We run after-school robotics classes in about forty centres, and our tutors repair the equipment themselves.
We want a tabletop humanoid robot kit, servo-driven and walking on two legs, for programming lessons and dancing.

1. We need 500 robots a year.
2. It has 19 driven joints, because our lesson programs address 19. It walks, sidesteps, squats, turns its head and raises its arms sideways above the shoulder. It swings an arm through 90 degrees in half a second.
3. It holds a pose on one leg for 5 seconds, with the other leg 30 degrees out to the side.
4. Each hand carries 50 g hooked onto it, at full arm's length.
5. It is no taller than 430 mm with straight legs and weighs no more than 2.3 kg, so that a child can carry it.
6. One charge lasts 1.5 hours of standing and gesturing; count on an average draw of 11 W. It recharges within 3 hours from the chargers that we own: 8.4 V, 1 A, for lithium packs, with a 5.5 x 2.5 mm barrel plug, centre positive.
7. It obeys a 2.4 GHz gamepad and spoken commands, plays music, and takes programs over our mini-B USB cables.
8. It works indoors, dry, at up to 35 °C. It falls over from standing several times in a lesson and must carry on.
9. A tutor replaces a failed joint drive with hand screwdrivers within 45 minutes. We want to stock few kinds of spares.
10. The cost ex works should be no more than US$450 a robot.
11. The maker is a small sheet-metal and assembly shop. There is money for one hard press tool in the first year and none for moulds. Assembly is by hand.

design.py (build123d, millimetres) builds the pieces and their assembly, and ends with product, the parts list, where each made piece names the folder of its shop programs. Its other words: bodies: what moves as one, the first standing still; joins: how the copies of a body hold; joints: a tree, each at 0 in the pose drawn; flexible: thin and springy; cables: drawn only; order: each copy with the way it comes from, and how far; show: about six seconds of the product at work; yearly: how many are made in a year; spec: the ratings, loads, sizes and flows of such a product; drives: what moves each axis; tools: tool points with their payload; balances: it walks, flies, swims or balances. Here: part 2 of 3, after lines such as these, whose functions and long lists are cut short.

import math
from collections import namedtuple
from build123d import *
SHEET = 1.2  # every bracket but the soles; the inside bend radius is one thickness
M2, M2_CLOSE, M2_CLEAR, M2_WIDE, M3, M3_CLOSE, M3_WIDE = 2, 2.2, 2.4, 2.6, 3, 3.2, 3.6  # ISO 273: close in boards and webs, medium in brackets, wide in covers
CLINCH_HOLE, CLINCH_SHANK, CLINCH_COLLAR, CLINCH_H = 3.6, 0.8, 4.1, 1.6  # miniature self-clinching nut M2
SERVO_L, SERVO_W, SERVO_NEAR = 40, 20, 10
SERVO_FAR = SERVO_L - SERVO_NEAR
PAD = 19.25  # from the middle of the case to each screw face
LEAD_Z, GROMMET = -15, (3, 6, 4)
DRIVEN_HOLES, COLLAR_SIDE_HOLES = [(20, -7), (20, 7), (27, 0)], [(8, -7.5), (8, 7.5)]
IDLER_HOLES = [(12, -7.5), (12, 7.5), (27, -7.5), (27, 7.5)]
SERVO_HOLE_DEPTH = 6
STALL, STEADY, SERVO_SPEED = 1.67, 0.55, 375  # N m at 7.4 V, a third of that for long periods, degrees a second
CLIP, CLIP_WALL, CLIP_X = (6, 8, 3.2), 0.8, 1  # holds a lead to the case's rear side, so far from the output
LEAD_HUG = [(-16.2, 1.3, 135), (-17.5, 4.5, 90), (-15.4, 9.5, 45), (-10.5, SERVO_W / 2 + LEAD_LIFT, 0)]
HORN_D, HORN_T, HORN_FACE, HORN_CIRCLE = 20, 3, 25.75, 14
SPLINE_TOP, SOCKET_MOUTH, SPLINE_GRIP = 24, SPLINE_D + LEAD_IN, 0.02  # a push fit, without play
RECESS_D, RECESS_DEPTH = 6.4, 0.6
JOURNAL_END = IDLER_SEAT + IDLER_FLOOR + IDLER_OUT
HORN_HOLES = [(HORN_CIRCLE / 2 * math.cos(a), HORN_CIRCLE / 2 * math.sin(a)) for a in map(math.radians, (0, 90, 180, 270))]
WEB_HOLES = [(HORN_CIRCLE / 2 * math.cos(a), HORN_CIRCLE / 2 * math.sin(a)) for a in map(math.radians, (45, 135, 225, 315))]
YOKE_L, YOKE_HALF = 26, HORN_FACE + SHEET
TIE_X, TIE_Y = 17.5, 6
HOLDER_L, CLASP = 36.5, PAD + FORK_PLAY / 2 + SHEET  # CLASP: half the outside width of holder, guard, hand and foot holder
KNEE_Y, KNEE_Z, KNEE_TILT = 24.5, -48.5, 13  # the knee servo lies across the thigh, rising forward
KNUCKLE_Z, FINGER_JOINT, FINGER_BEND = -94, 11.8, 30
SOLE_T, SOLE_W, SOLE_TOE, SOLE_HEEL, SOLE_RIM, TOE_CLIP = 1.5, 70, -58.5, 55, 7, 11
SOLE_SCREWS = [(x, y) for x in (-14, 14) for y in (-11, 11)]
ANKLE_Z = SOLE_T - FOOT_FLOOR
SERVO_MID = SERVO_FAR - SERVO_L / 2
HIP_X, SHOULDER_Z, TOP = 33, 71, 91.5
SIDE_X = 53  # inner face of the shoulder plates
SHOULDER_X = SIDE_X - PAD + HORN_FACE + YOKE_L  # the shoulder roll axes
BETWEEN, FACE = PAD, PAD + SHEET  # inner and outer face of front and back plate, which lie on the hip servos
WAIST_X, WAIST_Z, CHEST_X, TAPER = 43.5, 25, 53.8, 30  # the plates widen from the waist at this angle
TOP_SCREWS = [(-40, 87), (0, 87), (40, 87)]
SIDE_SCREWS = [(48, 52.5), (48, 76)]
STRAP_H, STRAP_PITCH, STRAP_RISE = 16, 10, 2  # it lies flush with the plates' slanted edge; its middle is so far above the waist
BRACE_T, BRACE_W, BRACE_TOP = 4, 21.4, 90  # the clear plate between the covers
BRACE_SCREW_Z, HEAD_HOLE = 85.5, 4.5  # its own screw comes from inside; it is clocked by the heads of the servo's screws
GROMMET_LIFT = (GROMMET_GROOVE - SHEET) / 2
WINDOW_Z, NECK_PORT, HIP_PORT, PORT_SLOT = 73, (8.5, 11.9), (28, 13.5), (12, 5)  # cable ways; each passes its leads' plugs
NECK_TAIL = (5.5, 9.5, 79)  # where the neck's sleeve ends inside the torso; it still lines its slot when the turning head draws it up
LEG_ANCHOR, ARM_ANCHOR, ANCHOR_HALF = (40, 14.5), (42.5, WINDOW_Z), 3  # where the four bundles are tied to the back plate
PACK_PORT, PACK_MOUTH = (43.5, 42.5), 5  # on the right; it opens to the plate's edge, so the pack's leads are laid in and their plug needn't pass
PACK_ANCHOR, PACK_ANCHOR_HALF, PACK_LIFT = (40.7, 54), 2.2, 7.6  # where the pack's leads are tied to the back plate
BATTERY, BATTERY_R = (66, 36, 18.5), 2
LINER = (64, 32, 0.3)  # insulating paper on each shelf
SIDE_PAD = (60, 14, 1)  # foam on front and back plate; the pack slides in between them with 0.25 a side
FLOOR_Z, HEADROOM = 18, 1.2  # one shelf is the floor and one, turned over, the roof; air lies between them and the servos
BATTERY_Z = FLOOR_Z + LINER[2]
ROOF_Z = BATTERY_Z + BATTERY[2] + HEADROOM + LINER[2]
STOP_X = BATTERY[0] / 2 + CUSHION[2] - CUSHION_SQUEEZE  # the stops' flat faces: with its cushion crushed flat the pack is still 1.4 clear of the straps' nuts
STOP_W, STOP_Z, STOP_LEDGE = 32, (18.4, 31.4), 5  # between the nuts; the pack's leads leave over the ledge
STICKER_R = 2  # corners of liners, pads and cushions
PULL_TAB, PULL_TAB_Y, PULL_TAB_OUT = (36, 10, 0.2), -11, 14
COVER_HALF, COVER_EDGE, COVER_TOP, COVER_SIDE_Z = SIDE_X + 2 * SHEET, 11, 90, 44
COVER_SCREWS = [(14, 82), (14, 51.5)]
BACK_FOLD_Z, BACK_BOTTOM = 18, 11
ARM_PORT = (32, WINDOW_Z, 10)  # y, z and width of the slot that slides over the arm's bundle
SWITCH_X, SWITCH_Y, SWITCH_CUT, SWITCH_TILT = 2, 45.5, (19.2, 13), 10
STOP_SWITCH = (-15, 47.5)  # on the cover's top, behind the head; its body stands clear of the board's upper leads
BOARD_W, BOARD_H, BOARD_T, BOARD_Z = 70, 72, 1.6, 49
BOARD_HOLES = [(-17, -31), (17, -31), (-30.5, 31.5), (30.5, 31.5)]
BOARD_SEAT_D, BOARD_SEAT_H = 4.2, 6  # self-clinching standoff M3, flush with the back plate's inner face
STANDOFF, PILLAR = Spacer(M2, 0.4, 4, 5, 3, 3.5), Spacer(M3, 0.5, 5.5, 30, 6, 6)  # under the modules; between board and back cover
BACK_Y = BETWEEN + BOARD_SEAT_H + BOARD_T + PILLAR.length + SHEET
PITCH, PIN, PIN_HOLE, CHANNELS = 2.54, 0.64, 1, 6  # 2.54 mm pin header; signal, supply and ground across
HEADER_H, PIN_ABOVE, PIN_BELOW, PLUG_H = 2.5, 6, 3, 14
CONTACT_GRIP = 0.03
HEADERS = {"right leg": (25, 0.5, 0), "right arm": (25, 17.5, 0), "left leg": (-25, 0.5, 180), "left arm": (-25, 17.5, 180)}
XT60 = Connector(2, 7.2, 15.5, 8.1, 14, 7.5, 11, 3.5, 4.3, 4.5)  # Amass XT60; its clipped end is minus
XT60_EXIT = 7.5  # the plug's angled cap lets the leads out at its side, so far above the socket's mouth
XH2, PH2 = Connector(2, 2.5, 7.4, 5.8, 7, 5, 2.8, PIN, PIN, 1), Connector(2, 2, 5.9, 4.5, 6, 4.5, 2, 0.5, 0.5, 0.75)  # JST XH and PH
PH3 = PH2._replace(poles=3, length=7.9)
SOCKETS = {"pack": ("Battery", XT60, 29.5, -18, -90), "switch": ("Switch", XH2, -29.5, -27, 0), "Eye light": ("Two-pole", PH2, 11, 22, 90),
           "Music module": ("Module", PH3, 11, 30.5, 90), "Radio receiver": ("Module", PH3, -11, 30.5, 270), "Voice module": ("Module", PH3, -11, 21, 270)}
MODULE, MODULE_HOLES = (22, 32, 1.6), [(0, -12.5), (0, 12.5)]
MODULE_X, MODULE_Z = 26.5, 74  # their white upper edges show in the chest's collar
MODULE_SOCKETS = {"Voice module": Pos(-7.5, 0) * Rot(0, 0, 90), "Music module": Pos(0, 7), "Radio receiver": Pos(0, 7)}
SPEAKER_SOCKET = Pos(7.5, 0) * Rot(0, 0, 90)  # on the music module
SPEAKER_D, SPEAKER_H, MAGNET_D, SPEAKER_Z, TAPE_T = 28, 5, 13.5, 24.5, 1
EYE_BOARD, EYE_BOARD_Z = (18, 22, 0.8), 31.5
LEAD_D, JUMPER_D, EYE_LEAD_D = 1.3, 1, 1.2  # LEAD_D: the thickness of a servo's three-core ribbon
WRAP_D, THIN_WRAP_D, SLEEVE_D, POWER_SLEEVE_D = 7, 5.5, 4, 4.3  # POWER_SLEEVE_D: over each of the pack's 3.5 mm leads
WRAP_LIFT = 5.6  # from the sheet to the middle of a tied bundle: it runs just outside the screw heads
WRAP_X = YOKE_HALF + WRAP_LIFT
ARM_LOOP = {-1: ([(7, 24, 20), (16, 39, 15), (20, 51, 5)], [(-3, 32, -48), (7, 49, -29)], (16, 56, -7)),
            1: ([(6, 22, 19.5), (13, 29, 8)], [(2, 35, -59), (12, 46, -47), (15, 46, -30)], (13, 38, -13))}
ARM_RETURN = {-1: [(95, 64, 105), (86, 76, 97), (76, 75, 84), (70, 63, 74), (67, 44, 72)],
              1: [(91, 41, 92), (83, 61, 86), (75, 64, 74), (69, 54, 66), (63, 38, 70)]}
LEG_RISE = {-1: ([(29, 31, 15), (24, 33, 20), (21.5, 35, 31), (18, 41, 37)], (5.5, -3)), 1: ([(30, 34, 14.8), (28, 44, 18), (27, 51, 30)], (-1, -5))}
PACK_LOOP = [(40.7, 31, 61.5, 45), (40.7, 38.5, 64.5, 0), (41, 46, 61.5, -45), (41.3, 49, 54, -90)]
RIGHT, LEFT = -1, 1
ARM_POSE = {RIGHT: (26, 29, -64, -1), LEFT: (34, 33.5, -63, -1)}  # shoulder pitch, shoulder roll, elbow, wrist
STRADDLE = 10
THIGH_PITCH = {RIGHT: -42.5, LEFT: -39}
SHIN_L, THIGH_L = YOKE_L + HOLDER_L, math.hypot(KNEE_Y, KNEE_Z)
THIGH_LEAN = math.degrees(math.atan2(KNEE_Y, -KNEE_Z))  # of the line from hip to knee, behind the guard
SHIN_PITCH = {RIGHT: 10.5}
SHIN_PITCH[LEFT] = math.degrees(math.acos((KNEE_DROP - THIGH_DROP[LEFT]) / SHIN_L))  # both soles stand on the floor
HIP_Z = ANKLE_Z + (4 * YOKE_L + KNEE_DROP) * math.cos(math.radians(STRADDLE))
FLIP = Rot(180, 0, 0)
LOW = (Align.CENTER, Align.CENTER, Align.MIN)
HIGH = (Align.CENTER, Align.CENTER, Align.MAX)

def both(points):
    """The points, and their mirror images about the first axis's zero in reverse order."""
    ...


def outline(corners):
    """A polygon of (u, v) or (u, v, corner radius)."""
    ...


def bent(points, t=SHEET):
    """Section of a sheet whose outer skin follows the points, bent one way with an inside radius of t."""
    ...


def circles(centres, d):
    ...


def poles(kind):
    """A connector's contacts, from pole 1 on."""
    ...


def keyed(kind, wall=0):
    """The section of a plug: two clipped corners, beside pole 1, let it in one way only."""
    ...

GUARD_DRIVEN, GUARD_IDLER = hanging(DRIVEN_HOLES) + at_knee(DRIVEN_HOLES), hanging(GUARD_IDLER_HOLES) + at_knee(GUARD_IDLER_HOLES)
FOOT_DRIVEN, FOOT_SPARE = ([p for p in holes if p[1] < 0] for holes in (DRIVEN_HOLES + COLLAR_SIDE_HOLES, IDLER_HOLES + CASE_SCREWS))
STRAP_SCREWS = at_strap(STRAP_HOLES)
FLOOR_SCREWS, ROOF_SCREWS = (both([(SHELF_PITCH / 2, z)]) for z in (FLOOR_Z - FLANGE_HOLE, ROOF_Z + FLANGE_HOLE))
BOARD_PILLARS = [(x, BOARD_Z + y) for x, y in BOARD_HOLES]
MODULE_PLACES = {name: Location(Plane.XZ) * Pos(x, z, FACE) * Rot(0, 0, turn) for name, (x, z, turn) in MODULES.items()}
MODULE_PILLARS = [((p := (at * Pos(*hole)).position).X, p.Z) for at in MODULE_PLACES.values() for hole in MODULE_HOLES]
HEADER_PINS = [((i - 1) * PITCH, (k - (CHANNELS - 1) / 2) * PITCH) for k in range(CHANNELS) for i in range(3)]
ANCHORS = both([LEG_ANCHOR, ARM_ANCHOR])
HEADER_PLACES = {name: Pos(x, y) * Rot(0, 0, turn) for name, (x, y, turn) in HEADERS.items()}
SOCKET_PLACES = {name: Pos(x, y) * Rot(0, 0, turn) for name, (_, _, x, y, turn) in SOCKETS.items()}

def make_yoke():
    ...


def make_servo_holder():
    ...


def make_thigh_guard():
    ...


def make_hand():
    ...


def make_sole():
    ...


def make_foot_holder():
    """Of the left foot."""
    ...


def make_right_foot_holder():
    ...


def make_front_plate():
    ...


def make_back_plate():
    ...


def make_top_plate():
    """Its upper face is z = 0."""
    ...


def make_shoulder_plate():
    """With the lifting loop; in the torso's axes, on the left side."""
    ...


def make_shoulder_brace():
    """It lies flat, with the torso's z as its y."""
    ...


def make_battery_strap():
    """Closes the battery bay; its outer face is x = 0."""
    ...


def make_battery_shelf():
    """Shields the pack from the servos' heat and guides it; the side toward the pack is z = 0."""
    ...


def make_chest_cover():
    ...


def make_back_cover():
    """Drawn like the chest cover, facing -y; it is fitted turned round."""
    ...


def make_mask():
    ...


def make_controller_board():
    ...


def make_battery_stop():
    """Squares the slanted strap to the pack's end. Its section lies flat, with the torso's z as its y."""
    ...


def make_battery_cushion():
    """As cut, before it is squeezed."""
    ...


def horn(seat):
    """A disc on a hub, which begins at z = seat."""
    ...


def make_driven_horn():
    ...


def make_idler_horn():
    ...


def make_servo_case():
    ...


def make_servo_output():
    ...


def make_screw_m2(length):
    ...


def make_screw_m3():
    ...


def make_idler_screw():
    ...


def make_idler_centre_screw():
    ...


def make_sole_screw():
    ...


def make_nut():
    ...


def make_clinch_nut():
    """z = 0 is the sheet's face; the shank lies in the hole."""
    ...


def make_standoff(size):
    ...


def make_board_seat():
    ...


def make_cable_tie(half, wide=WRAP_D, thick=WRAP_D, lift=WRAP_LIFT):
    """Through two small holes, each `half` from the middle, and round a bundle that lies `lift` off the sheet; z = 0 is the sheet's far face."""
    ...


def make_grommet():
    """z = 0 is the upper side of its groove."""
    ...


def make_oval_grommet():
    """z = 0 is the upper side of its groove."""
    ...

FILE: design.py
def make_lead_clip():
    """The lead runs along x, under the hook."""
    length, width, height = CLIP
    with BuildPart() as clip:
        Box(length, width, CLIP_WALL, align=LOW)
        with BuildSketch(Plane.YZ):
            add(bent([(-3 * width / 8, 0), (-3 * width / 8, height), (width / 4, height), (width / 2, height / 2)], CLIP_WALL))
        extrude(amount=length / 3, both=True)
    return clip.part


def shroud(kind):
    """Pins in a keyed shroud, whose mouth is z = 0."""
    with BuildPart() as socket:
        extrude(keyed(kind), amount=-kind.height)
        with BuildSketch():
            add(keyed(kind, 0.7))
            add(circles(poles(kind), kind.pin), mode=Mode.SUBTRACT)
        extrude(amount=-kind.depth, mode=Mode.SUBTRACT)
    return socket.part


def make_socket(kind):
    """Stands on the board."""
    with BuildPart() as socket:
        with Locations((0, 0, kind.height)):
            add(shroud(kind))
        with Locations(*poles(kind)):
            Cylinder(kind.tail / 2, PIN_BELOW, align=HIGH)
    return socket.part


def make_plug(kind):
    """z = 0 lies on its socket's mouth."""
    with BuildPart() as plug:
        extrude(keyed(kind), amount=kind.grip)
        with BuildSketch():
            add(keyed(kind, 0.8))
            add(circles(poles(kind), kind.pin - CONTACT_GRIP), mode=Mode.SUBTRACT)
        extrude(amount=0.2 - kind.depth)
    return plug.part


def make_servo_header():
    with BuildPart() as header:
        Box(3 * PITCH, CHANNELS * PITCH, HEADER_H, align=LOW)
        with Locations(*[(*p, -PIN_BELOW) for p in HEADER_PINS]):
            Box(PIN, PIN, PIN_BELOW + HEADER_H + PIN_ABOVE, align=LOW)
    return header.part


def make_servo_plug():
    half, thick = 1.5 * PITCH, PITCH / 2 - 0.05
    with BuildPart() as plug:
        with BuildSketch():  # servo headers are unkeyed; the supply is in the middle, and a resistor in each signal holds a reversed plug's current to 2 mA
            add(outline(both([(half, -thick), (half, thick - 0.6), (half - 0.6, thick)])))
        extrude(amount=PLUG_H)
        with GridLocations(PITCH, 0, 3, 1):
            Box(PIN - CONTACT_GRIP, PIN - CONTACT_GRIP, PIN_ABOVE + 1, align=LOW, mode=Mode.SUBTRACT)
    return plug.part


def make_battery():
    with BuildPart() as pack:
        Box(*BATTERY, align=LOW)
        fillet(pack.edges(), BATTERY_R)
    return pack.part


def make_sticker(size):
    with BuildPart() as sticker:
        with BuildSketch():
            RectangleRounded(*size[:2], STICKER_R)
        extrude(amount=size[2])
    return sticker.part


def module(name, parts):
    """A small bought circuit board with its socket, and its parts as (x, y, length, width, height)."""
    with BuildPart() as board:
        with BuildSketch():
            RectangleRounded(*MODULE[:2], 1)
            add(circles(MODULE_HOLES, M2_CLOSE), mode=Mode.SUBTRACT)
        extrude(amount=MODULE[2])
        for x, y, *size in parts:
            with Locations((x, y, MODULE[2])):
                Box(*size, align=LOW)
        with Locations(MODULE_SOCKETS[name] * Pos(0, 0, MODULE[2] + PH3.height)):
            add(shroud(PH3))
    return board.part


def make_voice_module():
    with BuildPart() as voice:
        add(module("Voice module", [(2, 2, 7, 7, 1)]))
        with Locations((-3, -7.5, MODULE[2])):
            Cylinder(2.5, 2.7, align=LOW)  # microphone
    return voice.part


def make_music_module():
    with BuildPart() as music:
        add(module("Music module", [(-3, -2.5, 14, 13, 2)]))
        with Locations(SPEAKER_SOCKET * Pos(0, 0, MODULE[2] + PH2.height)):
            add(shroud(PH2))
    return music.part


def make_radio_receiver():
    return module("Radio receiver", [(0, -3, 14, 12, 2.5)])


def make_speaker():
    r, cup = SPEAKER_D / 2, MAGNET_D / 2
    with BuildPart() as speaker:
        with BuildSketch(Plane.XZ):  # magnet, basket, rim, cone and dome
            add(outline([(0, 0), (cup, 0), (cup, 1.9), (r - 2.6, 1.9), (r - 2.3, 3.9), (r, 3.9), (r, SPEAKER_H), (r - 2, SPEAKER_H), (r - 2, 4.5), (cup - 2, 3.2), (cup - 4, 4.2), (0, 4.4)]))
        revolve(axis=Axis.Z)
        with Locations((-cup - 2.2, 0, 1.9)):
            Box(3.6, 5, 0.7, align=HIGH)  # terminals
    return speaker.part


def make_speaker_tape():
    with BuildPart() as tape:
        Cylinder(MAGNET_D / 2, TAPE_T, align=LOW)
    return tape.part


def make_eye_light():
    with BuildPart() as light:
        Box(*EYE_BOARD[:2], EYE_BOARD[2] / 2, align=LOW)
        with Locations(*both([(6.9, -5.4)])):
            Box(2, 2, EYE_BOARD[2], align=LOW)
    return light.part


def make_switch_housing():
    length, width = SWITCH_CUT
    with BuildPart() as housing:
        Box(21, 15, 2, align=LOW)
        fillet(housing.edges().filter_by(Axis.Z), 1)
        chamfer(housing.faces().sort_by(Axis.Z)[-1].edges(), 0.5)
        Box(length - 0.3, width - 0.3, 12.5, align=HIGH)
        with BuildSketch(Plane.XZ):  # snap wedges
            add(outline([(length / 2 - 0.2, -0.8), (length / 2 + 0.55, -2.9), (length / 2 - 0.2, -8.1)]))
            mirror(about=Plane.YZ)
        extrude(amount=2.9, both=True)
        with Locations((0, 0, -4.6)):
            Box(length - 2.3, width - 1.7, 10, align=LOW, mode=Mode.SUBTRACT)
        with Locations(Location((0, 0, 1), (90, 0, 0))):
            Cylinder(0.65, width - 0.8, mode=Mode.SUBTRACT)
        with Locations((0, 0, -12.5), (7, 0, -12.5)):
            Box(0.8, 4.8, 7.5, align=HIGH)  # tabs
    return housing.part


def make_switch_rocker():
    """Switched off, in its housing's axes."""
    r, slope, top = SWITCH_CUT[0] / 2 - 1.3, math.tan(math.radians(SWITCH_TILT)), 1.3
    with BuildPart() as level:
        with BuildSketch(Plane.XZ):
            Circle(r)
            add(outline(both([(0, top), (r, top + r * slope), (r, -2)])), mode=Mode.INTERSECT)
        extrude(amount=SWITCH_CUT[1] / 2 - 1, both=True)
        Cylinder(0.6, SWITCH_CUT[1] - 0.9, rotation=(90, 0, 0))
        on_end, off_end = (Plane(Location((s * 0.55 * r, 0, top + 0.55 * r * slope), (0, -s * SWITCH_TILT, 0))) for s in (1, -1))
        with BuildSketch(on_end):
            Rectangle(0.4 * r, 0.6)
        with BuildSketch(off_end):
            Circle(0.2 * r)
            Circle(0.2 * r - 0.5, mode=Mode.SUBTRACT)
        extrude(amount=-0.2, mode=Mode.SUBTRACT)
    with BuildPart() as rocker:
        with Locations(Location((0, 0, 1), (0, -SWITCH_TILT, 0))):
            add(level.part)
    return rocker.part


# ================================================================ placing: copies, bodies, joints and the order of assembly
X, Y, Z = Vector(1, 0, 0), Vector(0, 1, 0), Vector(0, 0, 1)
TORSO = Pos(0, 0, HIP_Z)
NAME = {RIGHT: "right", LEFT: "left"}
places, bodies = {}, {"torso": []}
joints, drives, joins, tools, cables = [], [], [], [], []


def frame(link, origin, x, z):
    return link * Location(Plane(origin=origin, x_dir=x, z_dir=z))


def point(link, p=(0, 0, 0)):
    return (link * Pos(Vector(p))).position


def way(link, direction):
    return point(link, direction) - point(link)


def fit(piece, body, *spots):
    """Adds copies of a piece to a body, and gives their names."""
    first = len(places.setdefault(piece, []))
    places[piece] += spots
    names = [f"{piece}-{first + k + 1}" for k in range(len(spots))]
    bodies.setdefault(body, []).extend(names)
    return names


def put(copies, link=TORSO, side=None, travel=45):
    return {"put": copies, "from": list(way(link, side)), "travel": travel} if side else {"put": copies}


def screw(piece, body, face, holes=((0, 0),)):
    """A step that drives screws into a face, whose z points out of the work."""
    return put(fit(piece, body, *[face * Pos(*p) for p in holes]), face, Z, 10)


def group(name, steps):
    return {"group": name, "steps": steps}


def clinched(piece, body, at, *faces):
    """A bracket with its self-clinching nuts, built aside. Each face is (the face that the screws enter, their holes, the depth of the nuts under it)."""
    bracket = fit(piece, body, at)
    steps = [put(bracket)]
    for face, holes, depth in faces:
        nuts = fit("Clinch nut", body, *[face * Pos(*p, -depth) * FLIP for p in holes])
        joins.extend([nut, *bracket, "press"] for nut in nuts)  # the sheet flows into the shank's groove
        steps.append(put(nuts, face, -Z, 3))
    return bracket[0], steps


def bolted(body, first, second):
    """Two brackets, (piece, place, length) and (piece, place), screwed web to web."""
    web = frame(first[1], (first[2], 0, 0), Y, -X)
    return [put(fit(first[0], body, first[1])), put(fit(second[0], body, second[1]), web, -Z, 10),
            screw("Screw M2x5", body, web * Pos(0, 0, SHEET), WEB_HOLES),
            put(fit("Nut M2", body, *[web * FLIP * Pos(*p, SHEET) for p in WEB_HOLES]), web, -Z, 5)]


class Servo:
    """One driven axis. case and horn are (body, place); the child is the body further from the torso; span is measured from the pose."""

    def __init__(self, name, case, horn, child, axis, span):
        (self.body, self.at), (self.horn_body, self.turned) = case, horn
        self.copies = fit("Servo case", self.body, self.at) + fit("Servo output", self.horn_body, self.turned)
        parent = self.horn_body if child == self.body else self.body
        joints.append({"name": name, "type": "hinge", "on": parent, "moves": child, "at": list(point(self.at)), "axis": list(axis), "range": [round(a, 1) for a in span]})
        drives.append({"joint": name, "by": self.copies, "rated": STEADY, "peak": STALL, "speed": SERVO_SPEED})

    def put(self, side, travel=45):
        return put(self.copies, self.at, side, travel)

    def case_screws(self, side, out=CLASP, more=()):
        return screw("Screw M2x6", self.body, self.at * (Pos() if side > 0 else FLIP) * Pos(0, 0, out), [*(DRIVEN_HOLES if side > 0 else IDLER_HOLES), *more])

    def driven_horn(self):
        return put(fit("Driven horn", self.horn_body, self.turned), self.at, Z, 5)

    def idler_horn(self, body=None):
        return [put(fit("Idler horn", body or self.horn_body, self.turned * FLIP), self.at, -Z, 5),
                screw("Idler centre screw", self.body, self.at * FLIP * Pos(0, 0, JOURNAL_END))]

    def horns(self):
        return [self.driven_horn(), *self.idler_horn()]

    def horn_screws(self, out=HORN_FACE + SHEET):
        return screw("Screw M2x5", self.horn_body, self.turned * Pos(0, 0, out), HORN_HOLES)

    def centre_screw(self):
        return screw("Horn centre screw", self.horn_body, self.turned * Pos(0, 0, HORN_FACE - RECESS_DEPTH))

    def yoke_screws(self):
        return [self.horn_screws(YOKE_HALF), self.centre_screw(), screw("Idler screw", self.horn_body, self.turned * FLIP * Pos(0, 0, YOKE_HALF), HORN_HOLES)]

    def held(self):
        """Slides into its holder, is screwed to it and takes its horns."""
        return [self.put(-X), self.case_screws(1), self.case_screws(-1), *self.horns()]

    def lead(self):
        """Where its lead leaves the grommet."""
        return (self.body, point(self.at, (-SERVO_NEAR - GROMMET[0], 0, LEAD_Z)), way(self.at, -X))

    def clip(self, side):
        """Sticks a clip to one side of the case. The lead hugs the case up to it, and leaves the yoke only beyond the cheek's sweep."""
        face = frame(self.at, (CLIP_X, side * SERVO_W / 2, LEAD_Z), X * side, Y * side)
        copy = fit("Lead clip", self.body, face)
        joins.append([*copy, self.copies[0], "glue"])  # self-adhesive
        spots = [Pos(x, side * y, LEAD_Z) * Rot(0, 0, side * heading) for x, y, heading in [*LEAD_HUG, (CLIP_X + CLIP[0] / 2, *LEAD_HUG[-1][1:])]]
        self.clipped = [(self.body, point(self.at * spot), way(self.at * spot, X)) for spot in spots]
        return put(copy, face, Z, 5)


class Leg:
    def __init__(self, s):
        side, O = NAME[s], (0, 0, 0)
        hip, thigh, shin, ankle, foot = self.names = [f"{side} {link}" for link in ("hip", "thigh", "shin", "ankle", "foot")]
        lift, lean = THIGH_PITCH[s] + THIGH_LEAN, SHIN_PITCH[s]
        self.hip = TORSO * Pos(s * HIP_X, 0, 0) * Rot(0, -s * STRADDLE, 0) * Pos(0, 0, -2 * YOKE_L)  # each link's origin is on a pitch axis, but the foot's is on the ankle roll axis
        self.thigh = self.hip * Rot(THIGH_PITCH[s], 0, 0)
        self.shin = self.thigh * Pos(0, KNEE_Y, KNEE_Z) * Rot(lean - THIGH_PITCH[s], 0, 0)
        self.ankle = self.shin * Pos(0, 0, -SHIN_L) * Rot(-lean, 0, 0)
        self.foot = self.ankle * Pos(0, 0, -2 * YOKE_L) * Rot(0, s * STRADDLE, 0)
        inward, across, tilt = X * -s, way(self.hip, X), math.radians(KNEE_TILT)
        self.servos = roll, pitch, knee, ankle_pitch, ankle_roll = [
            Servo(f"{side} hip roll", ("torso", frame(TORSO, (s * HIP_X, 0, 0), inward, -Y)), (hip, frame(self.hip, (0, 0, 2 * YOKE_L), -Z, -Y)), hip, Y * -s, (-10 - STRADDLE, 60 - STRADDLE)),
            Servo(f"{side} hip pitch", (thigh, frame(self.thigh, O, -Z, inward)), (hip, frame(self.hip, O, Z, inward)), thigh, -across, (-45 + lift, 90 + lift)),
            Servo(f"{side} knee", (thigh, frame(self.thigh, (0, KNEE_Y, KNEE_Z), (0, -math.cos(tilt), math.sin(tilt)), inward)), (shin, frame(self.shin, O, -Z, inward)), shin, across, (lift - lean, 110 + lift - lean)),
            Servo(f"{side} ankle pitch", (shin, frame(self.shin, (0, 0, -SHIN_L), Z, inward)), (ankle, frame(self.ankle, O, -Z, inward)), ankle, -across, (-60 - lean, 60 - lean)),
            Servo(f"{side} ankle roll", (foot, frame(self.foot, O, X * s, -Y)), (ankle, frame(self.ankle, (0, 0, -2 * YOKE_L), Z, -Y)), foot, Y * s, (-30 - STRADDLE, 30 - STRADDLE))]
        sole = self.foot * Pos(s * SERVO_MID, 0, -ANKLE_Z)
        cheek = lambda link, x, out: frame(link, out * CLASP, x, out)
        on_guard = lambda out, holes: screw("Screw M2x6", thigh, cheek(self.thigh, Y * out.X, out), [(y * out.X, z) for y, z in holes])
        on_foot = lambda out, holes: screw("Screw M2x6", foot, cheek(self.foot, X * -out.Y, out), [(-s * out.Y * x, z) for x, z in holes])
        self.steps = [
            put(fit("Sole", foot, sole)),
            group(foot, clinched("Foot holder" if s == LEFT else "Right foot holder", foot, self.foot, (sole * FLIP, SOLE_SCREWS, SOLE_T + SHEET))[1]),
            put([f"@{foot}"], sole, Z, 10),
            screw("Sole screw", foot, sole * FLIP, SOLE_SCREWS),
            ankle_roll.put(Y * s, 20), on_foot(-Y, FOOT_DRIVEN), on_foot(Y, IDLER_HOLES), *ankle_roll.horns(),
            group(ankle, bolted(ankle, ("Yoke", ankle_pitch.turned, YOKE_L), ("Yoke", ankle_roll.turned))),
            put([f"@{ankle}"], self.ankle, Z), *ankle_roll.yoke_screws(),
            group(shin, [*bolted(shin, ("Yoke", knee.turned, YOKE_L), ("Servo holder", ankle_pitch.at)), *ankle_pitch.held(), ankle_pitch.clip(s)]),
            put([f"@{shin}"], self.ankle, Z), *ankle_pitch.yoke_screws(),
            group(thigh, [put(fit("Thigh guard", thigh, self.thigh)), put(pitch.copies, self.thigh, Z), knee.put(-X),
                          on_guard(inward, GUARD_DRIVEN), on_guard(-inward, GUARD_IDLER), *pitch.horns(), *knee.horns(), knee.clip(s)]),
            put([f"@{thigh}"], self.shin, Z), *knee.yoke_screws(),
            group(hip, bolted(hip, ("Yoke", roll.turned, YOKE_L), ("Yoke", pitch.turned))),
            put([f"@{hip}"], self.hip, Z), *pitch.yoke_screws()]
        self.ties = []
        for servo in (pitch, knee, ankle_pitch):
            yoke = f"Yoke-{next(k for k, at in enumerate(places['Yoke'], 1) if at is servo.turned)}"
            at = servo.turned * FLIP * Pos(TIE_X, 0, YOKE_HALF - SHEET)
            self.ties += fit("Cable tie", servo.horn_body, at * Rot(0, 0, 0 if way(at, Y).Y > 0 else 180))
            joins.append([self.ties[-1], yoke, "tie"])


class Arm:
    def __init__(self, s):
        side, O, out = NAME[s], (0, 0, 0), X * s
        shoulder, upper, forearm, hand = self.names = [f"{side} {link}" for link in ("shoulder", "upper arm", "forearm", "hand")]
        swing, spread, bend, flick = ARM_POSE[s]
        self.shoulder = TORSO * Pos(s * SHOULDER_X, 0, SHOULDER_Z) * Rot(swing, 0, 0)
        self.upper = self.shoulder * Rot(0, -s * spread, 0)
        self.forearm = self.upper * Pos(0, 0, -2 * HOLDER_L) * Rot(bend, 0, 0)
        self.hand = self.forearm * Pos(0, 0, -2 * YOKE_L) * Rot(0, -s * flick, 0)
        reach = YOKE_L + HORN_FACE
        self.servos = pitch, roll, elbow, wrist = [
            Servo(f"{side} shoulder pitch", ("torso", frame(TORSO, (s * (SIDE_X - PAD), 0, SHOULDER_Z), -Z, out)), (shoulder, frame(self.shoulder, out * -reach, Y + Z, out)), shoulder, -X, (-90 + swing, 90 + swing)),
            Servo(f"{side} shoulder roll", (upper, frame(self.upper, O, -Z, -Y)), (shoulder, frame(self.shoulder, O, -out, -Y)), upper, way(self.shoulder, Y * -s), (-spread, 160 - spread)),
            Servo(f"{side} elbow", (upper, frame(self.upper, (0, 0, -2 * HOLDER_L), Z, out)), (forearm, frame(self.forearm, O, -Z, out)), forearm, way(self.upper, -X), (-90 + bend, 90 + bend)),
            Servo(f"{side} wrist", (hand, frame(self.hand, O, -Z, -Y)), (forearm, frame(self.forearm, (0, 0, -2 * YOKE_L), Z, -Y)), hand, way(self.forearm, Y * -s), (-90 - flick, 90 - flick))]
        plate = fit("Hand", hand, self.hand * Rot(0, 0, 90 + 90 * s))
        tools.append({"on": plate[0], "at": list(point(self.hand, (0, 0, KNUCKLE_Z - FINGER_JOINT))), "payload_kg": 0.05})  # a light thing hooked on the fingers
        self.steps = [
            *bolted(upper, ("Servo holder", roll.at, HOLDER_L), ("Servo holder", elbow.at)), *roll.held(), *elbow.held(), elbow.clip(-s),
            group(forearm, bolted(forearm, ("Yoke", wrist.turned, YOKE_L), ("Yoke", elbow.turned))),
            put([f"@{forearm}"], self.forearm, -Z), *elbow.yoke_screws(),
            group(hand, [put(plate), *wrist.held()]),
            put([f"@{hand}"], self.forearm, -Z), *wrist.yoke_screws()]
        self.mounting = [
            pitch.driven_horn(), put(fit("Yoke", shoulder, roll.turned), TORSO, out, 10), pitch.horn_screws(), pitch.centre_screw(),
            group(f"{side} arm", self.steps), put([f"@{side} arm"], TORSO, out), *roll.yoke_screws()]


legs, arms = {s: Leg(s) for s in NAME}, {s: Arm(s) for s in NAME}
# A hanging arm's elbow yoke stands in line with the hip's, so the controller holds the shoulder roll at 10 degrees or more while the arm swings past the hip.
for joint in joints:  # as it stands, each hand is in the way of its leg, so the arm lifts or swings forward first
    side, _, axis = joint["name"].partition(" ")
    if axis in ("wrist", "hip roll"):
        joint["after"] = {f"{side} shoulder roll": 60}
    if axis == "shoulder roll":
        joint["after"] = {f"{side} shoulder pitch": 60}
HEAD = TORSO * Pos(0, 0, TOP)
neck = Servo("neck", ("head", frame(HEAD, (0, 0, HORN_FACE), -Y, -Z)), ("torso", frame(HEAD, (0, 0, HORN_FACE), X + Y, -Z)), "head", Z, (-90, 90))
joints.append({"name": "spare horn", "type": "hinge", "on": "head", "moves": "spare horn", "at": list(point(HEAD)), "axis": list(Z)})  # nothing is screwed to the neck's idler
TURNED = {LEFT: TORSO, RIGHT: TORSO * Rot(0, 0, 180)}
FRONT, BACK = (at * Location(Plane.XZ) * Pos(0, 0, FACE) for at in (TURNED[LEFT], TURNED[RIGHT]))  # the plates' outer faces
BOARD = BACK * Pos(0, BOARD_Z, BOARD_SEAT_H - SHEET)
BOARD_FACE = BOARD * Pos(0, 0, BOARD_T)
SWITCH = TORSO * Pos(SWITCH_X, SWITCH_Y, BACK_BOTTOM) * FLIP
STOP = TORSO * Pos(*STOP_SWITCH, COVER_TOP) * Rot(0, 0, 180)
FRAME_SCREWS = both(SIDE_SCREWS) + TOP_SCREWS
SIDES = {s: at * Location(Plane.YZ) * Pos(0, 0, COVER_HALF) for s, at in TURNED.items()}  # the chest cover's outer faces
CHEST_SCREWS = {s: [(-s * y, z) for y, z in COVER_SCREWS] for s in NAME}
MODULE_FACES = {name: TORSO * at * Pos(0, 0, STANDOFF.length + MODULE[2]) for name, at in MODULE_PLACES.items()}
flanges = lambda s, holes: [(face, [(s * turn * x, z) for x, z in holes], 2 * SHEET) for face, turn in ((FRONT, 1), (BACK, -1))]

front_plate, front_steps = clinched("Front plate", "torso", FRONT * Pos(0, 0, -SHEET), (FRONT, MODULE_PILLARS, SHEET))
back_plate = fit("Back plate", "torso", BACK * Pos(0, 0, -SHEET))
board_seats = fit("Board seat", "torso", *[BACK * Pos(*p, -SHEET) for p in BOARD_PILLARS])
top_plate, top_steps = clinched("Top plate", "torso", HEAD, *flanges(LEFT, TOP_SCREWS))
front_grommet, back_grommet = fit("Large grommet", "torso", *[face * Pos(0, WINDOW_Z, GROMMET_LIFT) for face in (FRONT, BACK)])
anchors = fit("Anchor tie", "torso", *[BACK * Pos(*p, -SHEET) for p in ANCHORS])
pack_grommet = fit("Oval grommet", "torso", BACK * Pos(*PACK_PORT, GROMMET_LIFT))

anchors += fit("Pack tie", "torso", BACK * Pos(*PACK_ANCHOR, -SHEET) * Rot(0, 0, -90))
front_pad, back_pad = fit("Side pad", "torso", *[face * Pos(0, BATTERY_Z + BATTERY[2] / 2, -SHEET) * FLIP for face in (FRONT, BACK)])
eye_light = fit("Eye light", "head", HEAD * Location(Plane.XZ) * Pos(0, EYE_BOARD_Z, SERVO_FAR))
battery = fit("Battery", "torso", TORSO * Pos(0, 0, BATTERY_Z))
pull_tab = fit("Pull tab", "torso", TORSO * Pos((PULL_TAB[0] - BATTERY[0]) / 2 - PULL_TAB_OUT, PULL_TAB_Y, BATTERY_Z + BATTERY[2]))
tape = fit("Speaker tape", "torso", FRONT * Pos(0, SPEAKER_Z))
speaker = fit("Speaker", "torso", FRONT * Pos(0, SPEAKER_Z, TAPE_T))
modules = {name: fit(name, "torso", face * Pos(0, 0, -MODULE[2]))[0] for name, face in MODULE_FACES.items()}
board = fit("Controller board", "torso", BOARD)
headers = dict(zip(HEADERS, fit("Servo header", "torso", *[BOARD_FACE * at for at in HEADER_PLACES.values()])))
sockets = {name: fit(f"{piece} socket", "torso", BOARD_FACE * SOCKET_PLACES[name])[0] for name, (piece, *_) in SOCKETS.items()}
back_cover = fit("Back cover", "torso", TURNED[RIGHT])
switch = fit("Switch housing", "torso", SWITCH) + fit("Switch rocker", "rocker", SWITCH)
stop_switch = fit("Switch housing", "torso", STOP) + fit("Switch rocker", "stop rocker", STOP)
joints.append({"name": "stop switch", "type": "hinge", "on": "torso", "moves": "stop rocker", "at": list(point(STOP, Z)), "axis": list(way(STOP, Y)), "range": [0, 2 * SWITCH_TILT], "holds_by": stop_switch})
joints.append({"name": "main switch", "type": "hinge", "on": "torso", "moves": "rocker", "at": list(point(SWITCH, Z)), "axis": list(way(SWITCH, Y)), "range": [0, 2 * SWITCH_TILT], "holds_by": switch})
joins += [[*eye_light, neck.copies[0], "glue"], [*pull_tab, *battery, "glue"], [*tape, front_plate, "glue"], [*speaker, *tape, "glue"], [front_pad, front_plate, "glue"], [back_pad, *back_plate, "glue"],  # all self-adhesive
          [switch[0], *back_cover, "snap"], [stop_switch[0], *back_cover, "snap"], *[[tie, *back_plate, "tie"] for tie in anchors], *[[seat, *back_plate, "press"] for seat in board_seats],
          *[[part, *board, "solder"] for part in [*headers.values(), *sockets.values()]]]


# ================================================================ cables
def on(body, link, *points):
    return [(body, point(link, p), None) for p in points]


def cable(d, finish, stations):
    """Stations are (body, point, direction); without a direction the cable runs smoothly through."""
    through = []
    for k, (body, p, direction) in enumerate(stations):
        before, after = p - stations[max(k - 1, 0)][1], stations[min(k + 1, len(stations) - 1)][1] - p
        smooth = sum((v.normalized() for v in (before, after) if v.length), Vector())
        through.append([body, list(p), list((direction or smooth).normalized())])
    cables.append({"d": d, "finish": finish, "through": through})


Plug = namedtuple("Plug", "step wires lead")


def reverse(station):
    return (*station[:2], -station[2])


def plug(piece, kind, mouth, socket):
    """Fits a keyed plug. Gives the step that does so, the stations where its wires leave it, and the one for a single lead."""
    copy = fit(f"{piece} plug", "torso", mouth)
    joins.append([*copy, socket, "press"])  # held by its contacts' springs
    *wires, middle = [("torso", point(mouth, (*pole, kind.grip)), way(mouth, Z)) for pole in [*poles(kind), (0, 0)]]
    return Plug(put(copy, mouth, Z, 10), wires, middle)


board_plugs = {name: plug(piece, kind, BOARD_FACE * SOCKET_PLACES[name] * Pos(0, 0, kind.height), sockets[name]) for name, (piece, kind, *_) in SOCKETS.items()}
module_plugs = {name: plug("Module", PH3, MODULE_FACES[name] * at * Pos(0, 0, PH3.height), modules[name]) for name, at in MODULE_SOCKETS.items()}
speaker_plug = plug("Two-pole", PH2, MODULE_FACES["Music module"] * SPEAKER_SOCKET * Pos(0, 0, PH2.height), modules["Music module"])


def lead(start, route, header, channel, swing):
    """From a servo along its route to its plug on a channel of a header; swing is the side (x, z) from which it arches into the plug."""
    at = BOARD_FACE * HEADER_PLACES[header] * Pos(0, (channel - (CHANNELS - 1) / 2) * PITCH, HEADER_H)
    joins.append([*fit("Servo plug", "torso", at), headers[header], "press"])  # held by its contacts' springs
    end = point(at, Z * PLUG_H)
    cable(LEAD_D, "black plastic", [start, *route, ("torso", end + Vector(swing[0], 6, swing[1]), None), ("torso", end, way(at, -Z))])


def wires(starts, route, ends, across, colours, d=JUMPER_D):
    """Loose wires side by side, from one plug or unit to another."""
    for k, (start, end, colour) in enumerate(zip(starts, ends, colours)):
        shift = across * (1.1 * d * (k - (len(colours) - 1) / 2))
        cable(d, f"{colour} plastic", [start, *[(body, p + shift, direction) for body, p, direction in route], reverse(end)])


def anchored(s, anchor):
    """The station where a bundle is tied to the back plate."""
    return ("torso", point(TORSO, (s * anchor[0], FACE + WRAP_LIFT, anchor[1])), Vector(-s, -0.25, 0))


def torso(*points, s=1):
    return on("torso", TORSO, *[(s * x, y, z) for x, y, z in points])


def sided(s, body, link, *points):
    return on(body, link, *[(s * x, y, z) for x, y, z in points])


for s, leg in legs.items():
    hip, thigh, shin, ankle, foot = leg.names
    roll, pitch, knee, ankle_pitch, ankle_roll = leg.servos
    header, tie = f"{NAME[s]} leg", lambda body, link, z: [(body, point(link, (s * WRAP_X, 0, z)), way(link, Z))]
    to_hip = [*tie(hip, leg.hip, TIE_X), *sided(s, hip, leg.hip, (WRAP_X - 1, 12, 35)), *torso((66, 29, -4), (57, 32, 11), s=s), anchored(s, LEG_ANCHOR)]
    from_knee = [*sided(s, thigh, leg.thigh, (WRAP_X, 4, -15)), *sided(s, hip, leg.hip, (WRAP_X, 0, 2)), *to_hip]
    to_shin = [*tie(shin, leg.shin, -TIE_X), *sided(s, shin, leg.shin, (WRAP_X, 0, -2)), *sided(s, thigh, leg.thigh, (WRAP_X, 13, -32)), *from_knee]
    from_ankle = [*sided(s, shin, leg.shin, (WRAP_X, 0, -36)), *to_shin]
    bundle = [*tie(ankle, leg.ankle, -TIE_X), *sided(s, ankle, leg.ankle, (WRAP_X, 0, -1)), *from_ankle]
    heel = [*sided(s, foot, leg.foot, (-20, 25, 1), (-14, 35, 9), (3, 36, 19)), *sided(s, ankle, leg.ankle, (23, 25, -28), (31.5, 6, -28))]
    cable(WRAP_D, "black plastic", bundle)
    cable(THIN_WRAP_D, "black plastic", [*heel, bundle[0]])
    rise, swing = LEG_RISE[s]
    inside = torso((35, 27.5, 14.5), *rise, s=s)
    port = torso(*[(HIP_PORT[0], y, HIP_PORT[1]) for y in (BETWEEN - 1.5, FACE + 1.5)], s=s)
    cable(SLEEVE_D, "black plastic", port)
    lead(roll.lead(), [*torso((51, 14, 5), (48, 12.5, 12), (40, 11, 13), (32, 12, 13.3), s=s), *port, *torso(*[(x - 1, y, z) for x, y, z in rise], s=s)], header, 2.5 + 2.5 * s, swing)
    lead(pitch.lead(), [*sided(s, hip, leg.hip, (16, 17, 12), (23, 20, 6), (31, 13, 3), (WRAP_X, 3, 8)), *to_hip, *inside], header, 2.5 + 1.5 * s, swing)
    lead(knee.lead(), [*knee.clipped, *sided(s, thigh, leg.thigh, (18, 17, -33), (25, 13, -27)), *from_knee, *inside], header, 2.5 + 0.5 * s, swing)
    lead(ankle_pitch.lead(), [*ankle_pitch.clipped, *sided(s, shin, leg.shin, (18, 14.5, 10 - SHIN_L), (26, 13, 16 - SHIN_L)), *from_ankle, *inside], header, 2.5 - 0.5 * s, swing)
    lead(ankle_roll.lead(), [*sided(s, foot, leg.foot, (-18.5, 18, 0)), *heel, *bundle, *inside], header, 2.5 - 1.5 * s, swing)

through_window = lambda x, z: torso(*[(x, y, WINDOW_Z + z) for y in (BETWEEN - 4, FACE + 4)])
for s, arm in arms.items():
    shoulder, upper, forearm, hand = arm.names
    pitch, roll, elbow, wrist = arm.servos
    header, (over, down, fork) = f"{NAME[s]} arm", ARM_LOOP[s]
    trunk = [*sided(s, upper, arm.upper, fork), *torso(*ARM_RETURN[s], (COVER_HALF, *ARM_PORT[:2]), s=s), anchored(s, ARM_ANCHOR)]
    to_loop = [*sided(s, upper, arm.upper, (-12, 24, -65), *down), *trunk]
    to_elbow = [*sided(s, forearm, arm.forearm, (-14, 19, -35), (-24, 29, -22), (-28, 25, -4)), *to_loop]
    arch = sided(s, upper, arm.upper, (1, 16, 17), *over)
    cable(WRAP_D, "black plastic", to_elbow)
    cable(THIN_WRAP_D, "black plastic", [*arch, trunk[0]])
    inside = torso((38.5, 26.8, 73), (35.5, 31, 73), (33, 41, 73), (30, 49, 76), s=s)
    lead(pitch.lead(), [*torso((14, 0, 88.5), (7, 3, 83), (3, 9, 76), s=s), *through_window(s * 1.6, 3.3), *torso((3, 36, 76), (7, 47, 72), (14, 51, 65), s=s)], header, 2.5 + 2.5 * s, (-s * 5, 2))
    lead(roll.lead(), [*arch, *trunk, *inside], header, 2.5 - 0.5 * s, (s * 1, 5))
    lead(elbow.lead(), [*elbow.clipped, *sided(s, upper, arm.upper, (-14.5, 13.5, 11 - 2 * HOLDER_L), (-10, 22, 17 - 2 * HOLDER_L), *down), *trunk, *inside], header, 2.5 + 0.5 * s, (s * 1, 5))
    lead(wrist.lead(), [*sided(s, forearm, arm.forearm, (-5, 15.5, -33.5)), *to_elbow, *inside], header, 2.5 + 1.5 * s, (s * 1, 5))

neck_wrap = [*on("head", HEAD, (0, 17.5, 36), (1, 17.5, 26), (5, 15, 13)), *torso(*[(*NECK_PORT, TOP + z) for z in (2, -3)])]  # it slides in its slot as the head turns
cable(SLEEVE_D, "black plastic", [*neck_wrap, *torso(NECK_TAIL)])
lead(neck.lead(), [*neck_wrap, *torso((6, 9.5, 81), (1.5, 10.5, 75.5)), *through_window(0, 1.6), *torso((1, 36, 75), (6, 48, 77), (15, 52, 77))], "left arm", 0, (-4, 3))
cable(EYE_LEAD_D, "white plastic", [
    ("head", point(HEAD, (0, -SERVO_FAR - 0.6, EYE_BOARD_Z - EYE_BOARD[1] / 2)), -Z),
    *on("head", HEAD, (0, -30.7, 12), (0.5, -30.2, 6.5), (3.5, -26, 3), (9, -17, 4), (11.5, -5, 7.5), (11.5, 7, 9), (10.5, 12, 15), (8, 14, 27), (4.5, 16.5, 31)),
    *neck_wrap[1:], *torso((7, 9, 80), (2, 10, 73.5)), *through_window(0, -0.4), *torso((-2, 35, 72), (-6.5, 40, 71)), reverse(board_plugs["Eye light"].lead)])
JUMPERS = ("orange", "red", "black")  # signal, supply and ground
through_chest = lambda x, z: torso(*[(x, y, WINDOW_Z + z) for y in (-FACE - 3, 0, FACE + 4)])
wires(module_plugs["Voice module"].wires, [*torso((0, -38.4, 62), (0, -36, 67), (0, -30, 69.7)), *through_chest(0, -3), *torso((2, 35, 70), (6.5, 40, 70))], board_plugs["Voice module"].wires, X, JUMPERS)
for s, name in ((RIGHT, "Music module"), (LEFT, "Radio receiver")):
    route = [*torso((16, -38.4, MODULE_Z), (8, -37, MODULE_Z), (3.5, -30, WINDOW_Z), s=s), *through_chest(s * 2.8, 0), *torso((3.5, 34, 74.5), (7, 40, 77.5), s=s)]
    wires(module_plugs[name].wires, route, board_plugs[name].wires, Z * s, JUMPERS)
terminals = [("torso", point(TORSO, (-9, -FACE - TAPE_T - 1.2, SPEAKER_Z + z)), -X) for z in (-1.2, 1.2)]
wires(speaker_plug.wires, torso((-26.5, -38.4, 63), (-26, -34, 50), (-24, -26, 35), (-17, -23, SPEAKER_Z + 1)), terminals, X, ("red", "black"))
# The pack's leads, each in a glass-fibre sleeve from end to end: over the stop's ledge, through the oval grommet, up to their tie, and in a loop under the back cover down to the plug.
for colour, k, (pole, _) in zip(("black", "red"), (-1, 1), poles(XT60)):
    beside, mouth = k * POWER_SLEEVE_D / 2, BOARD_FACE * SOCKET_PLACES["pack"] * Pos(0, 0, XT60.height)
    rising = [(PACK_PORT[0], FACE - SHEET / 2, PACK_PORT[1], 20), (PACK_ANCHOR[0] + 1.3, FACE + PACK_LIFT - 2, PACK_PORT[1] + 4.4, 55), (PACK_ANCHOR[0], FACE + PACK_LIFT, PACK_ANCHOR[1], 90), *PACK_LOOP]
    sleeved = [("torso", point(TORSO, (-BATTERY[0] / 2, -2 - 1.3 * beside, STOP_Z[1] + 2.6)), Vector(-1, 0.5, 0)),
               ("torso", point(TORSO, (-41.5 - beside, 7.5 - 0.6 * beside, STOP_Z[1] + 5)), Vector(-0.45, 1, 0.5)),
               *[("torso", point(TORSO, (-x - beside, y, z)), way(Rot(heading, 0, 0), Y)) for x, y, z, heading in rising]]
    entry = point(mouth, (pole, XT60.width / 2, XT60_EXIT))
    cable(POWER_SLEEVE_D, f"{colour} plastic", [*sleeved, ("torso", Vector(sleeved[-1][1].X, entry.Y, entry.Z + 12), -Z), ("torso", entry, Vector(1, 0, 0.3 * k - 0.6))])
# Main switch and stop in series: from the plug to each of them in a loop, so that the cover can be drawn off before the plug is pulled, and from one to the other
tabs = [("torso", point(SWITCH, (x, 0, -19)), Z) for x in (7, 0)]
stop_tabs = [("torso", point(STOP, (x, 0, -19)), -Z) for x in (7, 0)]
wires(board_plugs["switch"].wires[:1], torso((29.7, 44, 25), (24.7, 53, 37), (17.7, 54, 52), (8.7, 54, 56), (3.7, 51, 49), (6.2, SWITCH_Y, 40)), tabs[:1], X, ("red",), LEAD_D)
wires(board_plugs["switch"].wires[1:], torso((28.3, 44, 25), (23.3, 53, 37), (16.3, 54, 55), (6, 54, 60), (-8, 54, 60), (-19, 53, 63)), stop_tabs[:1], X, ("red",), LEAD_D)
wires(stop_tabs[1:], torso((-13, 46.5, 62), (-7, 46, 51), (0, SWITCH_Y, 40)), tabs[1:], X, ("red",), LEAD_D)

# ================================================================ order of assembly
order = [*front_steps, put([front_grommet], FRONT, Z, 5), put([front_pad], FRONT, -Z, 5)]
for name, at, holes in (("floor", Pos(0, 0, FLOOR_Z), FLOOR_SCREWS), ("roof", Pos(0, 0, ROOF_Z) * FLIP, ROOF_SCREWS)):
    shelf, shelf_steps = clinched("Battery shelf", "torso", TORSO * at, *flanges(LEFT, holes))
    liner = fit("Shelf liner", "torso", TORSO * at)
    joins.append([*liner, shelf, "glue"])  # self-adhesive
    order += [group(name, [*shelf_steps, put(liner, at, Z, 5)]), put([f"@{name}"], TORSO, Y, 10), screw("Screw M2x4", "torso", FRONT, holes)]
for s in NAME:
    hip, shoulder = legs[s].servos[0], arms[s].servos[0]
    _, side_steps = clinched("Shoulder plate", "torso", TURNED[s], *flanges(s, SIDE_SCREWS), (SIDES[s], CHEST_SCREWS[s], 2 * SHEET))
    brace = SIDES[s] * Pos(0, 0, -SHEET)
    bracing = [put(fit("Shoulder brace", "torso", brace), brace, Z, 10), screw("Screw M2x5", "torso", brace * Pos(0, BRACE_SCREW_Z, -SHEET) * FLIP)]
    order += [hip.put(-Z), hip.case_screws(1, FACE, COLLAR_SIDE_HOLES),
              group(f"{NAME[s]} side", [*side_steps, *bracing, shoulder.put(-Z, 10), shoulder.case_screws(1, FACE)]), put([f"@{NAME[s]} side"], TORSO, Y)]
order += [
    group("head", [neck.put(None), put(eye_light, HEAD, -Y, 5), put(fit("Mask", "head", HEAD), HEAD, -Y), neck.case_screws(-1, FACE), *neck.idler_horn("spare horn"), neck.driven_horn(),
                   group("top", top_steps), put(["@top"], HEAD, -Z, 10), neck.horn_screws(), neck.centre_screw()]),
    put(["@head"], TORSO, Z), screw("Screw M2x4", "torso", FRONT, FRAME_SCREWS),
    group("back plate", [put(back_plate), put(board_seats, BACK, -Z, 8), put([back_grommet], BACK, Z, 5), put([back_pad], BACK, -Z, 5)]),
    put(["@back plate"], TORSO, Y, 10), screw("Screw M2x4", "torso", BACK, FRAME_SCREWS + FLOOR_SCREWS + ROOF_SCREWS), *[leg.servos[0].case_screws(-1, FACE) for leg in legs.values()],
    group("pack", [put(battery), put(pull_tab, TORSO, Z, 5)]), put(["@pack"], TORSO, -X, 100), put(pack_grommet, BACK, Z, 5)]
for s, at in TURNED.items():
    slope = at * Pos(WAIST_X, 0, WAIST_Z) * Rot(0, TAPER, 0) * Pos(0, 0, STRAP_RISE)
    strap, strap_steps = clinched("Battery strap", "torso", slope, *flanges(s, STRAP_SCREWS))
    stop = fit("Battery stop", "torso", at * Location(Plane.XZ))
    cushion = fit("Battery cushion", "torso", frame(at, (STOP_X, 0, sum(STOP_Z) / 2), Y, -X))
    joins += [[*stop, strap, "glue"], [*cushion, *stop, "glue"]]  # the pack presses both joints shut
    order += [group(f"{NAME[s]} strap", [*strap_steps, put(stop, slope, -X, 10), put(cushion, at, -X, 5)]), put([f"@{NAME[s]} strap"], at, X, 25)]
order += [screw("Screw M2x4", "torso", face, both(STRAP_SCREWS)) for face in (FRONT, BACK)]
for s, leg in legs.items():
    order += [*leg.servos[0].horns(), group(f"{NAME[s]} leg", leg.steps), put([f"@{NAME[s]} leg"], leg.hip, -Z), *leg.servos[0].yoke_screws()]
order += [
    screw("Standoff", "torso", FRONT, MODULE_PILLARS), put(list(modules.values()), FRONT, Z, 10), *[screw("Screw M2x4", "torso", face, MODULE_HOLES) for face in MODULE_FACES.values()],
    put(tape, FRONT, Z, 5), put(speaker, FRONT, Z, 10), *[p.step for p in [*module_plugs.values(), speaker_plug]],
    put(fit("Chest cover", "torso", TORSO), TORSO, -Y, 35), *[screw("Screw M2x4", "torso", face, CHEST_SCREWS[s]) for s, face in SIDES.items()],
    *arms[RIGHT].mounting, *arms[LEFT].mounting,
    # The whole robot is now built; it is wired and tried with its back open.
    group("controller", [put(board), put([*headers.values(), *sockets.values()], BOARD, Z, 5)]), put(["@controller"], BACK, Z, 10),
    screw("Pillar", "torso", BOARD_FACE, BOARD_HOLES),
    *[put([copy], BOARD, Z, 16) for copy in bodies["torso"] if copy.startswith("Servo plug")], *[p.step for p in board_plugs.values()],
    {"put": legs[RIGHT].ties + legs[LEFT].ties + anchors, "in_place": "tied"},
    group("back", [put(back_cover), put(switch, SWITCH, Z, 22), put(stop_switch, STOP, Z, 22)]), put(["@back"], TORSO, Y, 55),
    screw("Cover screw", "torso", BACK * Pos(0, 0, BACK_Y - FACE), BOARD_PILLARS)]


def copies(piece, shape):
    return [at * shape for at in places[piece]]


if __name__ == "__main__":
    assembly = Compound(children=[
        *copies("Front plate", make_front_plate()),  # Front plate
        *copies("Back plate", make_back_plate()),  # Back plate
        *copies("Top plate", make_top_plate()),  # Top plate
        *copies("Shoulder plate", make_shoulder_plate()),  # Shoulder plate
        *copies("Shoulder brace", make_shoulder_brace()),  # Shoulder brace
        *copies("Battery strap", make_battery_strap()),  # Battery strap
        *copies("Battery shelf", make_battery_shelf()),  # Battery shelf
        *copies("Chest cover", make_chest_cover()),  # Chest cover
        *copies("Back cover", make_back_cover()),  # Back cover
        *copies("Mask", make_mask()),  # Mask
        *copies("Yoke", make_yoke()),  # Yoke
        *copies("Servo holder", make_servo_holder()),  # Servo holder
        *copies("Thigh guard", make_thigh_guard()),  # Thigh guard
        *copies("Hand", make_hand()),  # Hand
        *copies("Foot holder", make_foot_holder()),  # Foot holder
        *copies("Right foot holder", make_right_foot_holder()),  # Right foot holder
        *copies("Sole", make_sole()),  # Sole
        *copies("Controller board", make_controller_board()),  # Controller board
        *copies("Battery stop", make_battery_stop()),  # Battery stop
        *copies("Battery cushion", make_battery_cushion()),  # Battery cushion
        *copies("Servo case", make_servo_case()),  # Servo case
        *copies("Servo output", make_servo_output()),  # Servo output
        *copies("Driven horn", make_driven_horn()),  # Driven horn
        *copies("Idler horn", make_idler_horn()),  # Idler horn
        *copies("Battery", make_battery()),  # Battery
        *copies("Pull tab", make_sticker(PULL_TAB)),  # Pull tab
        *copies("Shelf liner", make_sticker(LINER)),  # Shelf liner
        *copies("Side pad", make_sticker(SIDE_PAD)),  # Side pad
        *copies("Voice module", make_voice_module()),  # Voice module
        *copies("Music module", make_music_module()),  # Music module
        *copies("Radio receiver", make_radio_receiver()),  # Radio receiver
        *copies("Speaker", make_speaker()),  # Speaker
        *copies("Speaker tape", make_speaker_tape()),  # Speaker tape
        *copies("Eye light", make_eye_light()),  # Eye light
        *copies("Switch housing", make_switch_housing()),  # Switch housing
        *copies("Switch rocker", make_switch_rocker()),  # Switch rocker
        *copies("Servo header", make_servo_header()),  # Servo header
        *copies("Servo plug", make_servo_plug()),  # Servo plug
        *copies("Battery socket", make_socket(XT60)),  # Battery socket
        *copies("Battery plug", make_plug(XT60)),  # Battery plug
        *copies("Switch socket", make_socket(XH2)),  # Switch socket
        *copies("Switch plug", make_plug(XH2)),  # Switch plug
        *copies("Module socket", make_socket(PH3)),  # Module socket
        *copies("Module plug", make_plug(PH3)),  # Module plug
        *copies("Two-pole socket", make_socket(PH2)),  # Two-pole socket
        *copies("Two-pole plug", make_plug(PH2)),  # Two-pole plug
        *copies("Standoff", make_standoff(STANDOFF)),  # Standoff
        *copies("Pillar", make_standoff(PILLAR)),  # Pillar
        *copies("Board seat", make_board_seat()),  # Board seat
        *copies("Cable tie", make_cable_tie(TIE_Y)),  # Cable tie
        *copies("Anchor tie", make_cable_tie(ANCHOR_HALF)),  # Anchor tie
        *copies("Pack tie", make_cable_tie(PACK_ANCHOR_HALF, 2 * POWER_SLEEVE_D, POWER_SLEEVE_D, PACK_LIFT)),  # Pack tie
        *copies("Lead clip", make_lead_clip()),  # Lead clip
        *copies("Large grommet", make_grommet()),  # Large grommet
        *copies("Oval grommet", make_oval_grommet()),  # Oval grommet
        *copies("Screw M2x4", make_screw_m2(4)),  # Screw M2x4
        *copies("Screw M2x5", make_screw_m2(5)),  # Screw M2x5
        *copies("Screw M2x6", make_screw_m2(6)),  # Screw M2x6
        *copies("Clinch nut", make_clinch_nut()),  # Clinch nut
        *copies("Nut M2", make_nut()),  # Nut M2
        *copies("Sole screw", make_sole_screw()),  # Sole screw
        *copies("Horn centre screw", make_screw_m3()),  # Horn centre screw
        *copies("Cover screw", make_screw_m3()),  # Cover screw
        *copies("Idler screw", make_idler_screw()),  # Idler screw
        *copies("Idler centre screw", make_idler_centre_screw()),  # Idler centre screw
    ])


def tapped(d, pitch, mouth, bottom):
    return {"male": False, "d": d, "pitch": pitch, "from": list(mouth), "to": list(bottom)}


def spacer_threads(size):
    return [{**tapped(size.thread, size.pitch, (0, 0, -1.5 * size.pitch), (0, 0, -size.stud)), "male": True}, tapped(size.thread, size.pitch, (0, 0, size.length), (0, 0, size.length - size.depth))]


SERVO = "hobby servo, dual shaft, digital, metal gears, 40 x 20 x 40.5, 25T, 180 deg, 6 to 8.4 V, 1.67 N m at 7.4 V, 2 A stall, with stall protection (drive off after 3 s blocked, or at 70 C), lead 450"
ROCKER = "rectangular rocker switch 21 x 15, cut-out 19.2 x 13, 1-pole, 10 A, red rocker"
BRACKETS = ["Front plate", "Back plate", "Top plate", "Shoulder plate", "Battery strap", "Battery shelf", "Chest cover", "Back cover", "Mask", "Yoke", "Servo holder", "Thigh guard", "Hand", "Foot holder", "Right foot holder", "Sole"]
JST = {"Switch": "XH, 2 poles, keyed, 3 A", "Module": "PH, 3 poles, keyed, 2 A", "Two-pole": "PH, 2 poles, keyed, 2 A"}

product = {
    "name": "19-servo humanoid robot kit",
    "yearly": 500,
    "pieces": {
        **{name: {"folder": name.lower().replace(" ", "_"), "material": "aluminium 5052-H32", "finish": "white paint"} for name in BRACKETS},
        "Controller board": {"folder": "controller_board", "material": "FR4", "finish": "green"},
        "Shoulder brace": {"folder": "shoulder_brace", "material": "acrylic", "finish": "clear",
                           "threads": [tapped(M2, 0.4, (0, BRACE_SCREW_Z, 0), (0, BRACE_SCREW_Z, BRACE_T))]},
        "Battery stop": {"folder": "battery_stop", "material": "PA12", "finish": "white plastic"},
        "Battery cushion": {"folder": "battery_cushion", "material": "foam", "finish": "black foam"},
        "Servo case": {"bought": SERVO, "material": "pa6, glass-filled", "finish": "black plastic", "grams": 57.5,
                       "threads": [tapped(M2, 0.4, (*p, s * PAD), (*p, s * (PAD - SERVO_HOLE_DEPTH))) for s, holes in ((1, DRIVEN_HOLES + COLLAR_SIDE_HOLES), (-1, IDLER_HOLES)) for p in holes]},
        "Servo output": {"bought": SERVO, "material": "brass", "finish": "brass", "grams": 1.5,
                         "threads": [tapped(M3, 0.5, (0, 0, SPLINE_TOP), (0, 0, SPLINE_TOP - SERVO_HOLE_DEPTH))]},
        "Driven horn": {"bought": "servo disc horn 25T, 20 across, four M2 on a 14 circle, aluminium, push fit", "material": "aluminium 6061-T6", "finish": "black anodised", "grams": 2.4,
                        "threads": [tapped(M2, 0.4, (*p, HORN_FACE), (*p, HORN_FACE - HORN_T)) for p in HORN_HOLES]},
        "Idler horn": {"bought": "idler disc horn for a dual-shaft servo, 20 across, four pilot holes on a 14 circle", "material": "acetal (POM)", "finish": "black plastic", "grams": 1.3},
        "Battery": {"bought": "lithium polymer battery pack 2S 7.4 V 2200 mAh 25C, 66 x 36 x 18.5, with sleeved leads, and protection board with cell balancer and thermistor", "material": "lithium cells in shrink film", "finish": "black plastic", "grams": 105},
        "Pull tab": {"bought": "self-adhesive battery pull tab 36 x 10, polyester film", "material": "PET", "finish": "black plastic", "grams": 0.1, "flexible": True},
        "Shelf liner": {"bought": "self-adhesive insulating paper 64 x 32 x 0.3", "material": "card", "finish": "dark green plastic", "grams": 0.75},
        "Side pad": {"bought": "self-adhesive EVA foam pad 60 x 14 x 1", "material": "foam", "finish": "black foam", "grams": 0.1},
        "Voice module": {"bought": "speech recognition module 5 V 0.3 W with microphone, serial output", "material": "FR4", "finish": "white plastic", "grams": 4},
        "Music module": {"bought": "MP3 player module 5 V with memory card and 0.5 W amplifier, serial input", "material": "FR4", "finish": "white plastic", "grams": 4},
        "Radio receiver": {"bought": "2.4 GHz gamepad receiver module 5 V 0.1 W, serial output", "material": "FR4", "finish": "white plastic", "grams": 4},
        "Speaker": {"bought": "loudspeaker 28 x 5, 8 ohm, 0.5 W", "material": "zinc steel", "finish": "dark grey plastic", "grams": 5.5},
        "Speaker tape": {"bought": "double-sided foam tape dot 13.5 x 1", "material": "foam", "finish": "white foam", "grams": 0.05},
        "Eye light": {"bought": "self-adhesive flexible LED strip, two LEDs with resistors, 5 V 0.1 W", "material": "polyimide", "finish": "white plastic", "grams": 0.4},
        "Switch housing": {"bought": ROCKER, "material": "pa66", "finish": "black plastic", "grams": 3},
        "Switch rocker": {"bought": ROCKER, "material": "pa66", "finish": "red plastic", "grams": 1},
        "Servo header": {"bought": "pin header 3 x 6, pitch 2.54, 3 A a pin", "material": "brass", "finish": "black plastic", "grams": 1.2},
        "Servo plug": {"bought": "servo plug JR, 3 poles, pitch 2.54, 3 A", "material": "pa66", "finish": "black plastic", "grams": 0.4},
        "Battery socket": {"bought": "board socket XT60-M, upright, 2 poles, keyed, 30 A, 60 A peak", "material": "pa66", "finish": "black plastic", "grams": 3.6},
        "Battery plug": {"bought": "plug XT60-F with right-angle cap, 2 poles, keyed, 30 A, 60 A peak", "material": "pa66", "finish": "black plastic", "grams": 3.8},
        **{f"{name} {half}": {"bought": f"{what} JST {kind}", "material": "pa66", "finish": "white plastic", "grams": 0.2} for name, kind in JST.items() for half, what in (("socket", "board socket"), ("plug", "plug"))},
        "Standoff": {"bought": "male-female hexagon standoff M2 x 5 + 3, 4 across flats, brass", "material": "brass", "finish": "brass", "grams": 0.58, "threads": spacer_threads(STANDOFF)},
        "Pillar": {"bought": "male-female hexagon standoff M3 x 30 + 6, 5.5 across flats, aluminium", "material": "aluminium 6061-T6", "finish": "aluminium", "grams": 2.1, "threads": spacer_threads(PILLAR)},
        "Board seat": {"bought": "STANDOFF M3x6", "finish": "zinc steel"},
        "Clinch nut": {"bought": "miniature self-clinching nut M2, for a hole of 3.6, stainless steel", "material": "stainless steel 303", "finish": "steel", "grams": 0.1,
                       "threads": [tapped(M2, 0.4, (0, 0, CLINCH_H), (0, 0, -CLINCH_SHANK))]},
        **dict.fromkeys(("Cable tie", "Anchor tie", "Pack tie"), {"bought": "twist tie 1 x 70, plastic-coated soft steel wire", "material": "steel", "finish": "black plastic", "grams": 0.2, "flexible": True}),
        "Lead clip": {"bought": "self-adhesive clip for flat cable 8 x 6 x 3.2, nylon", "material": "pa66", "finish": "black plastic", "grams": 0.08},
        "Oval grommet": {"bought": "slit oval rubber grommet for a 12 x 8 hole, bore 10 x 6, 1.5 mm panel", "material": "rubber", "finish": "black rubber", "grams": 0.32, "flexible": True},
        "Large grommet": {"bought": "rubber grommet for a 14 mm hole, 14 x 10, 1.5 mm panel", "material": "rubber", "finish": "black rubber", "grams": 1.06, "flexible": True},
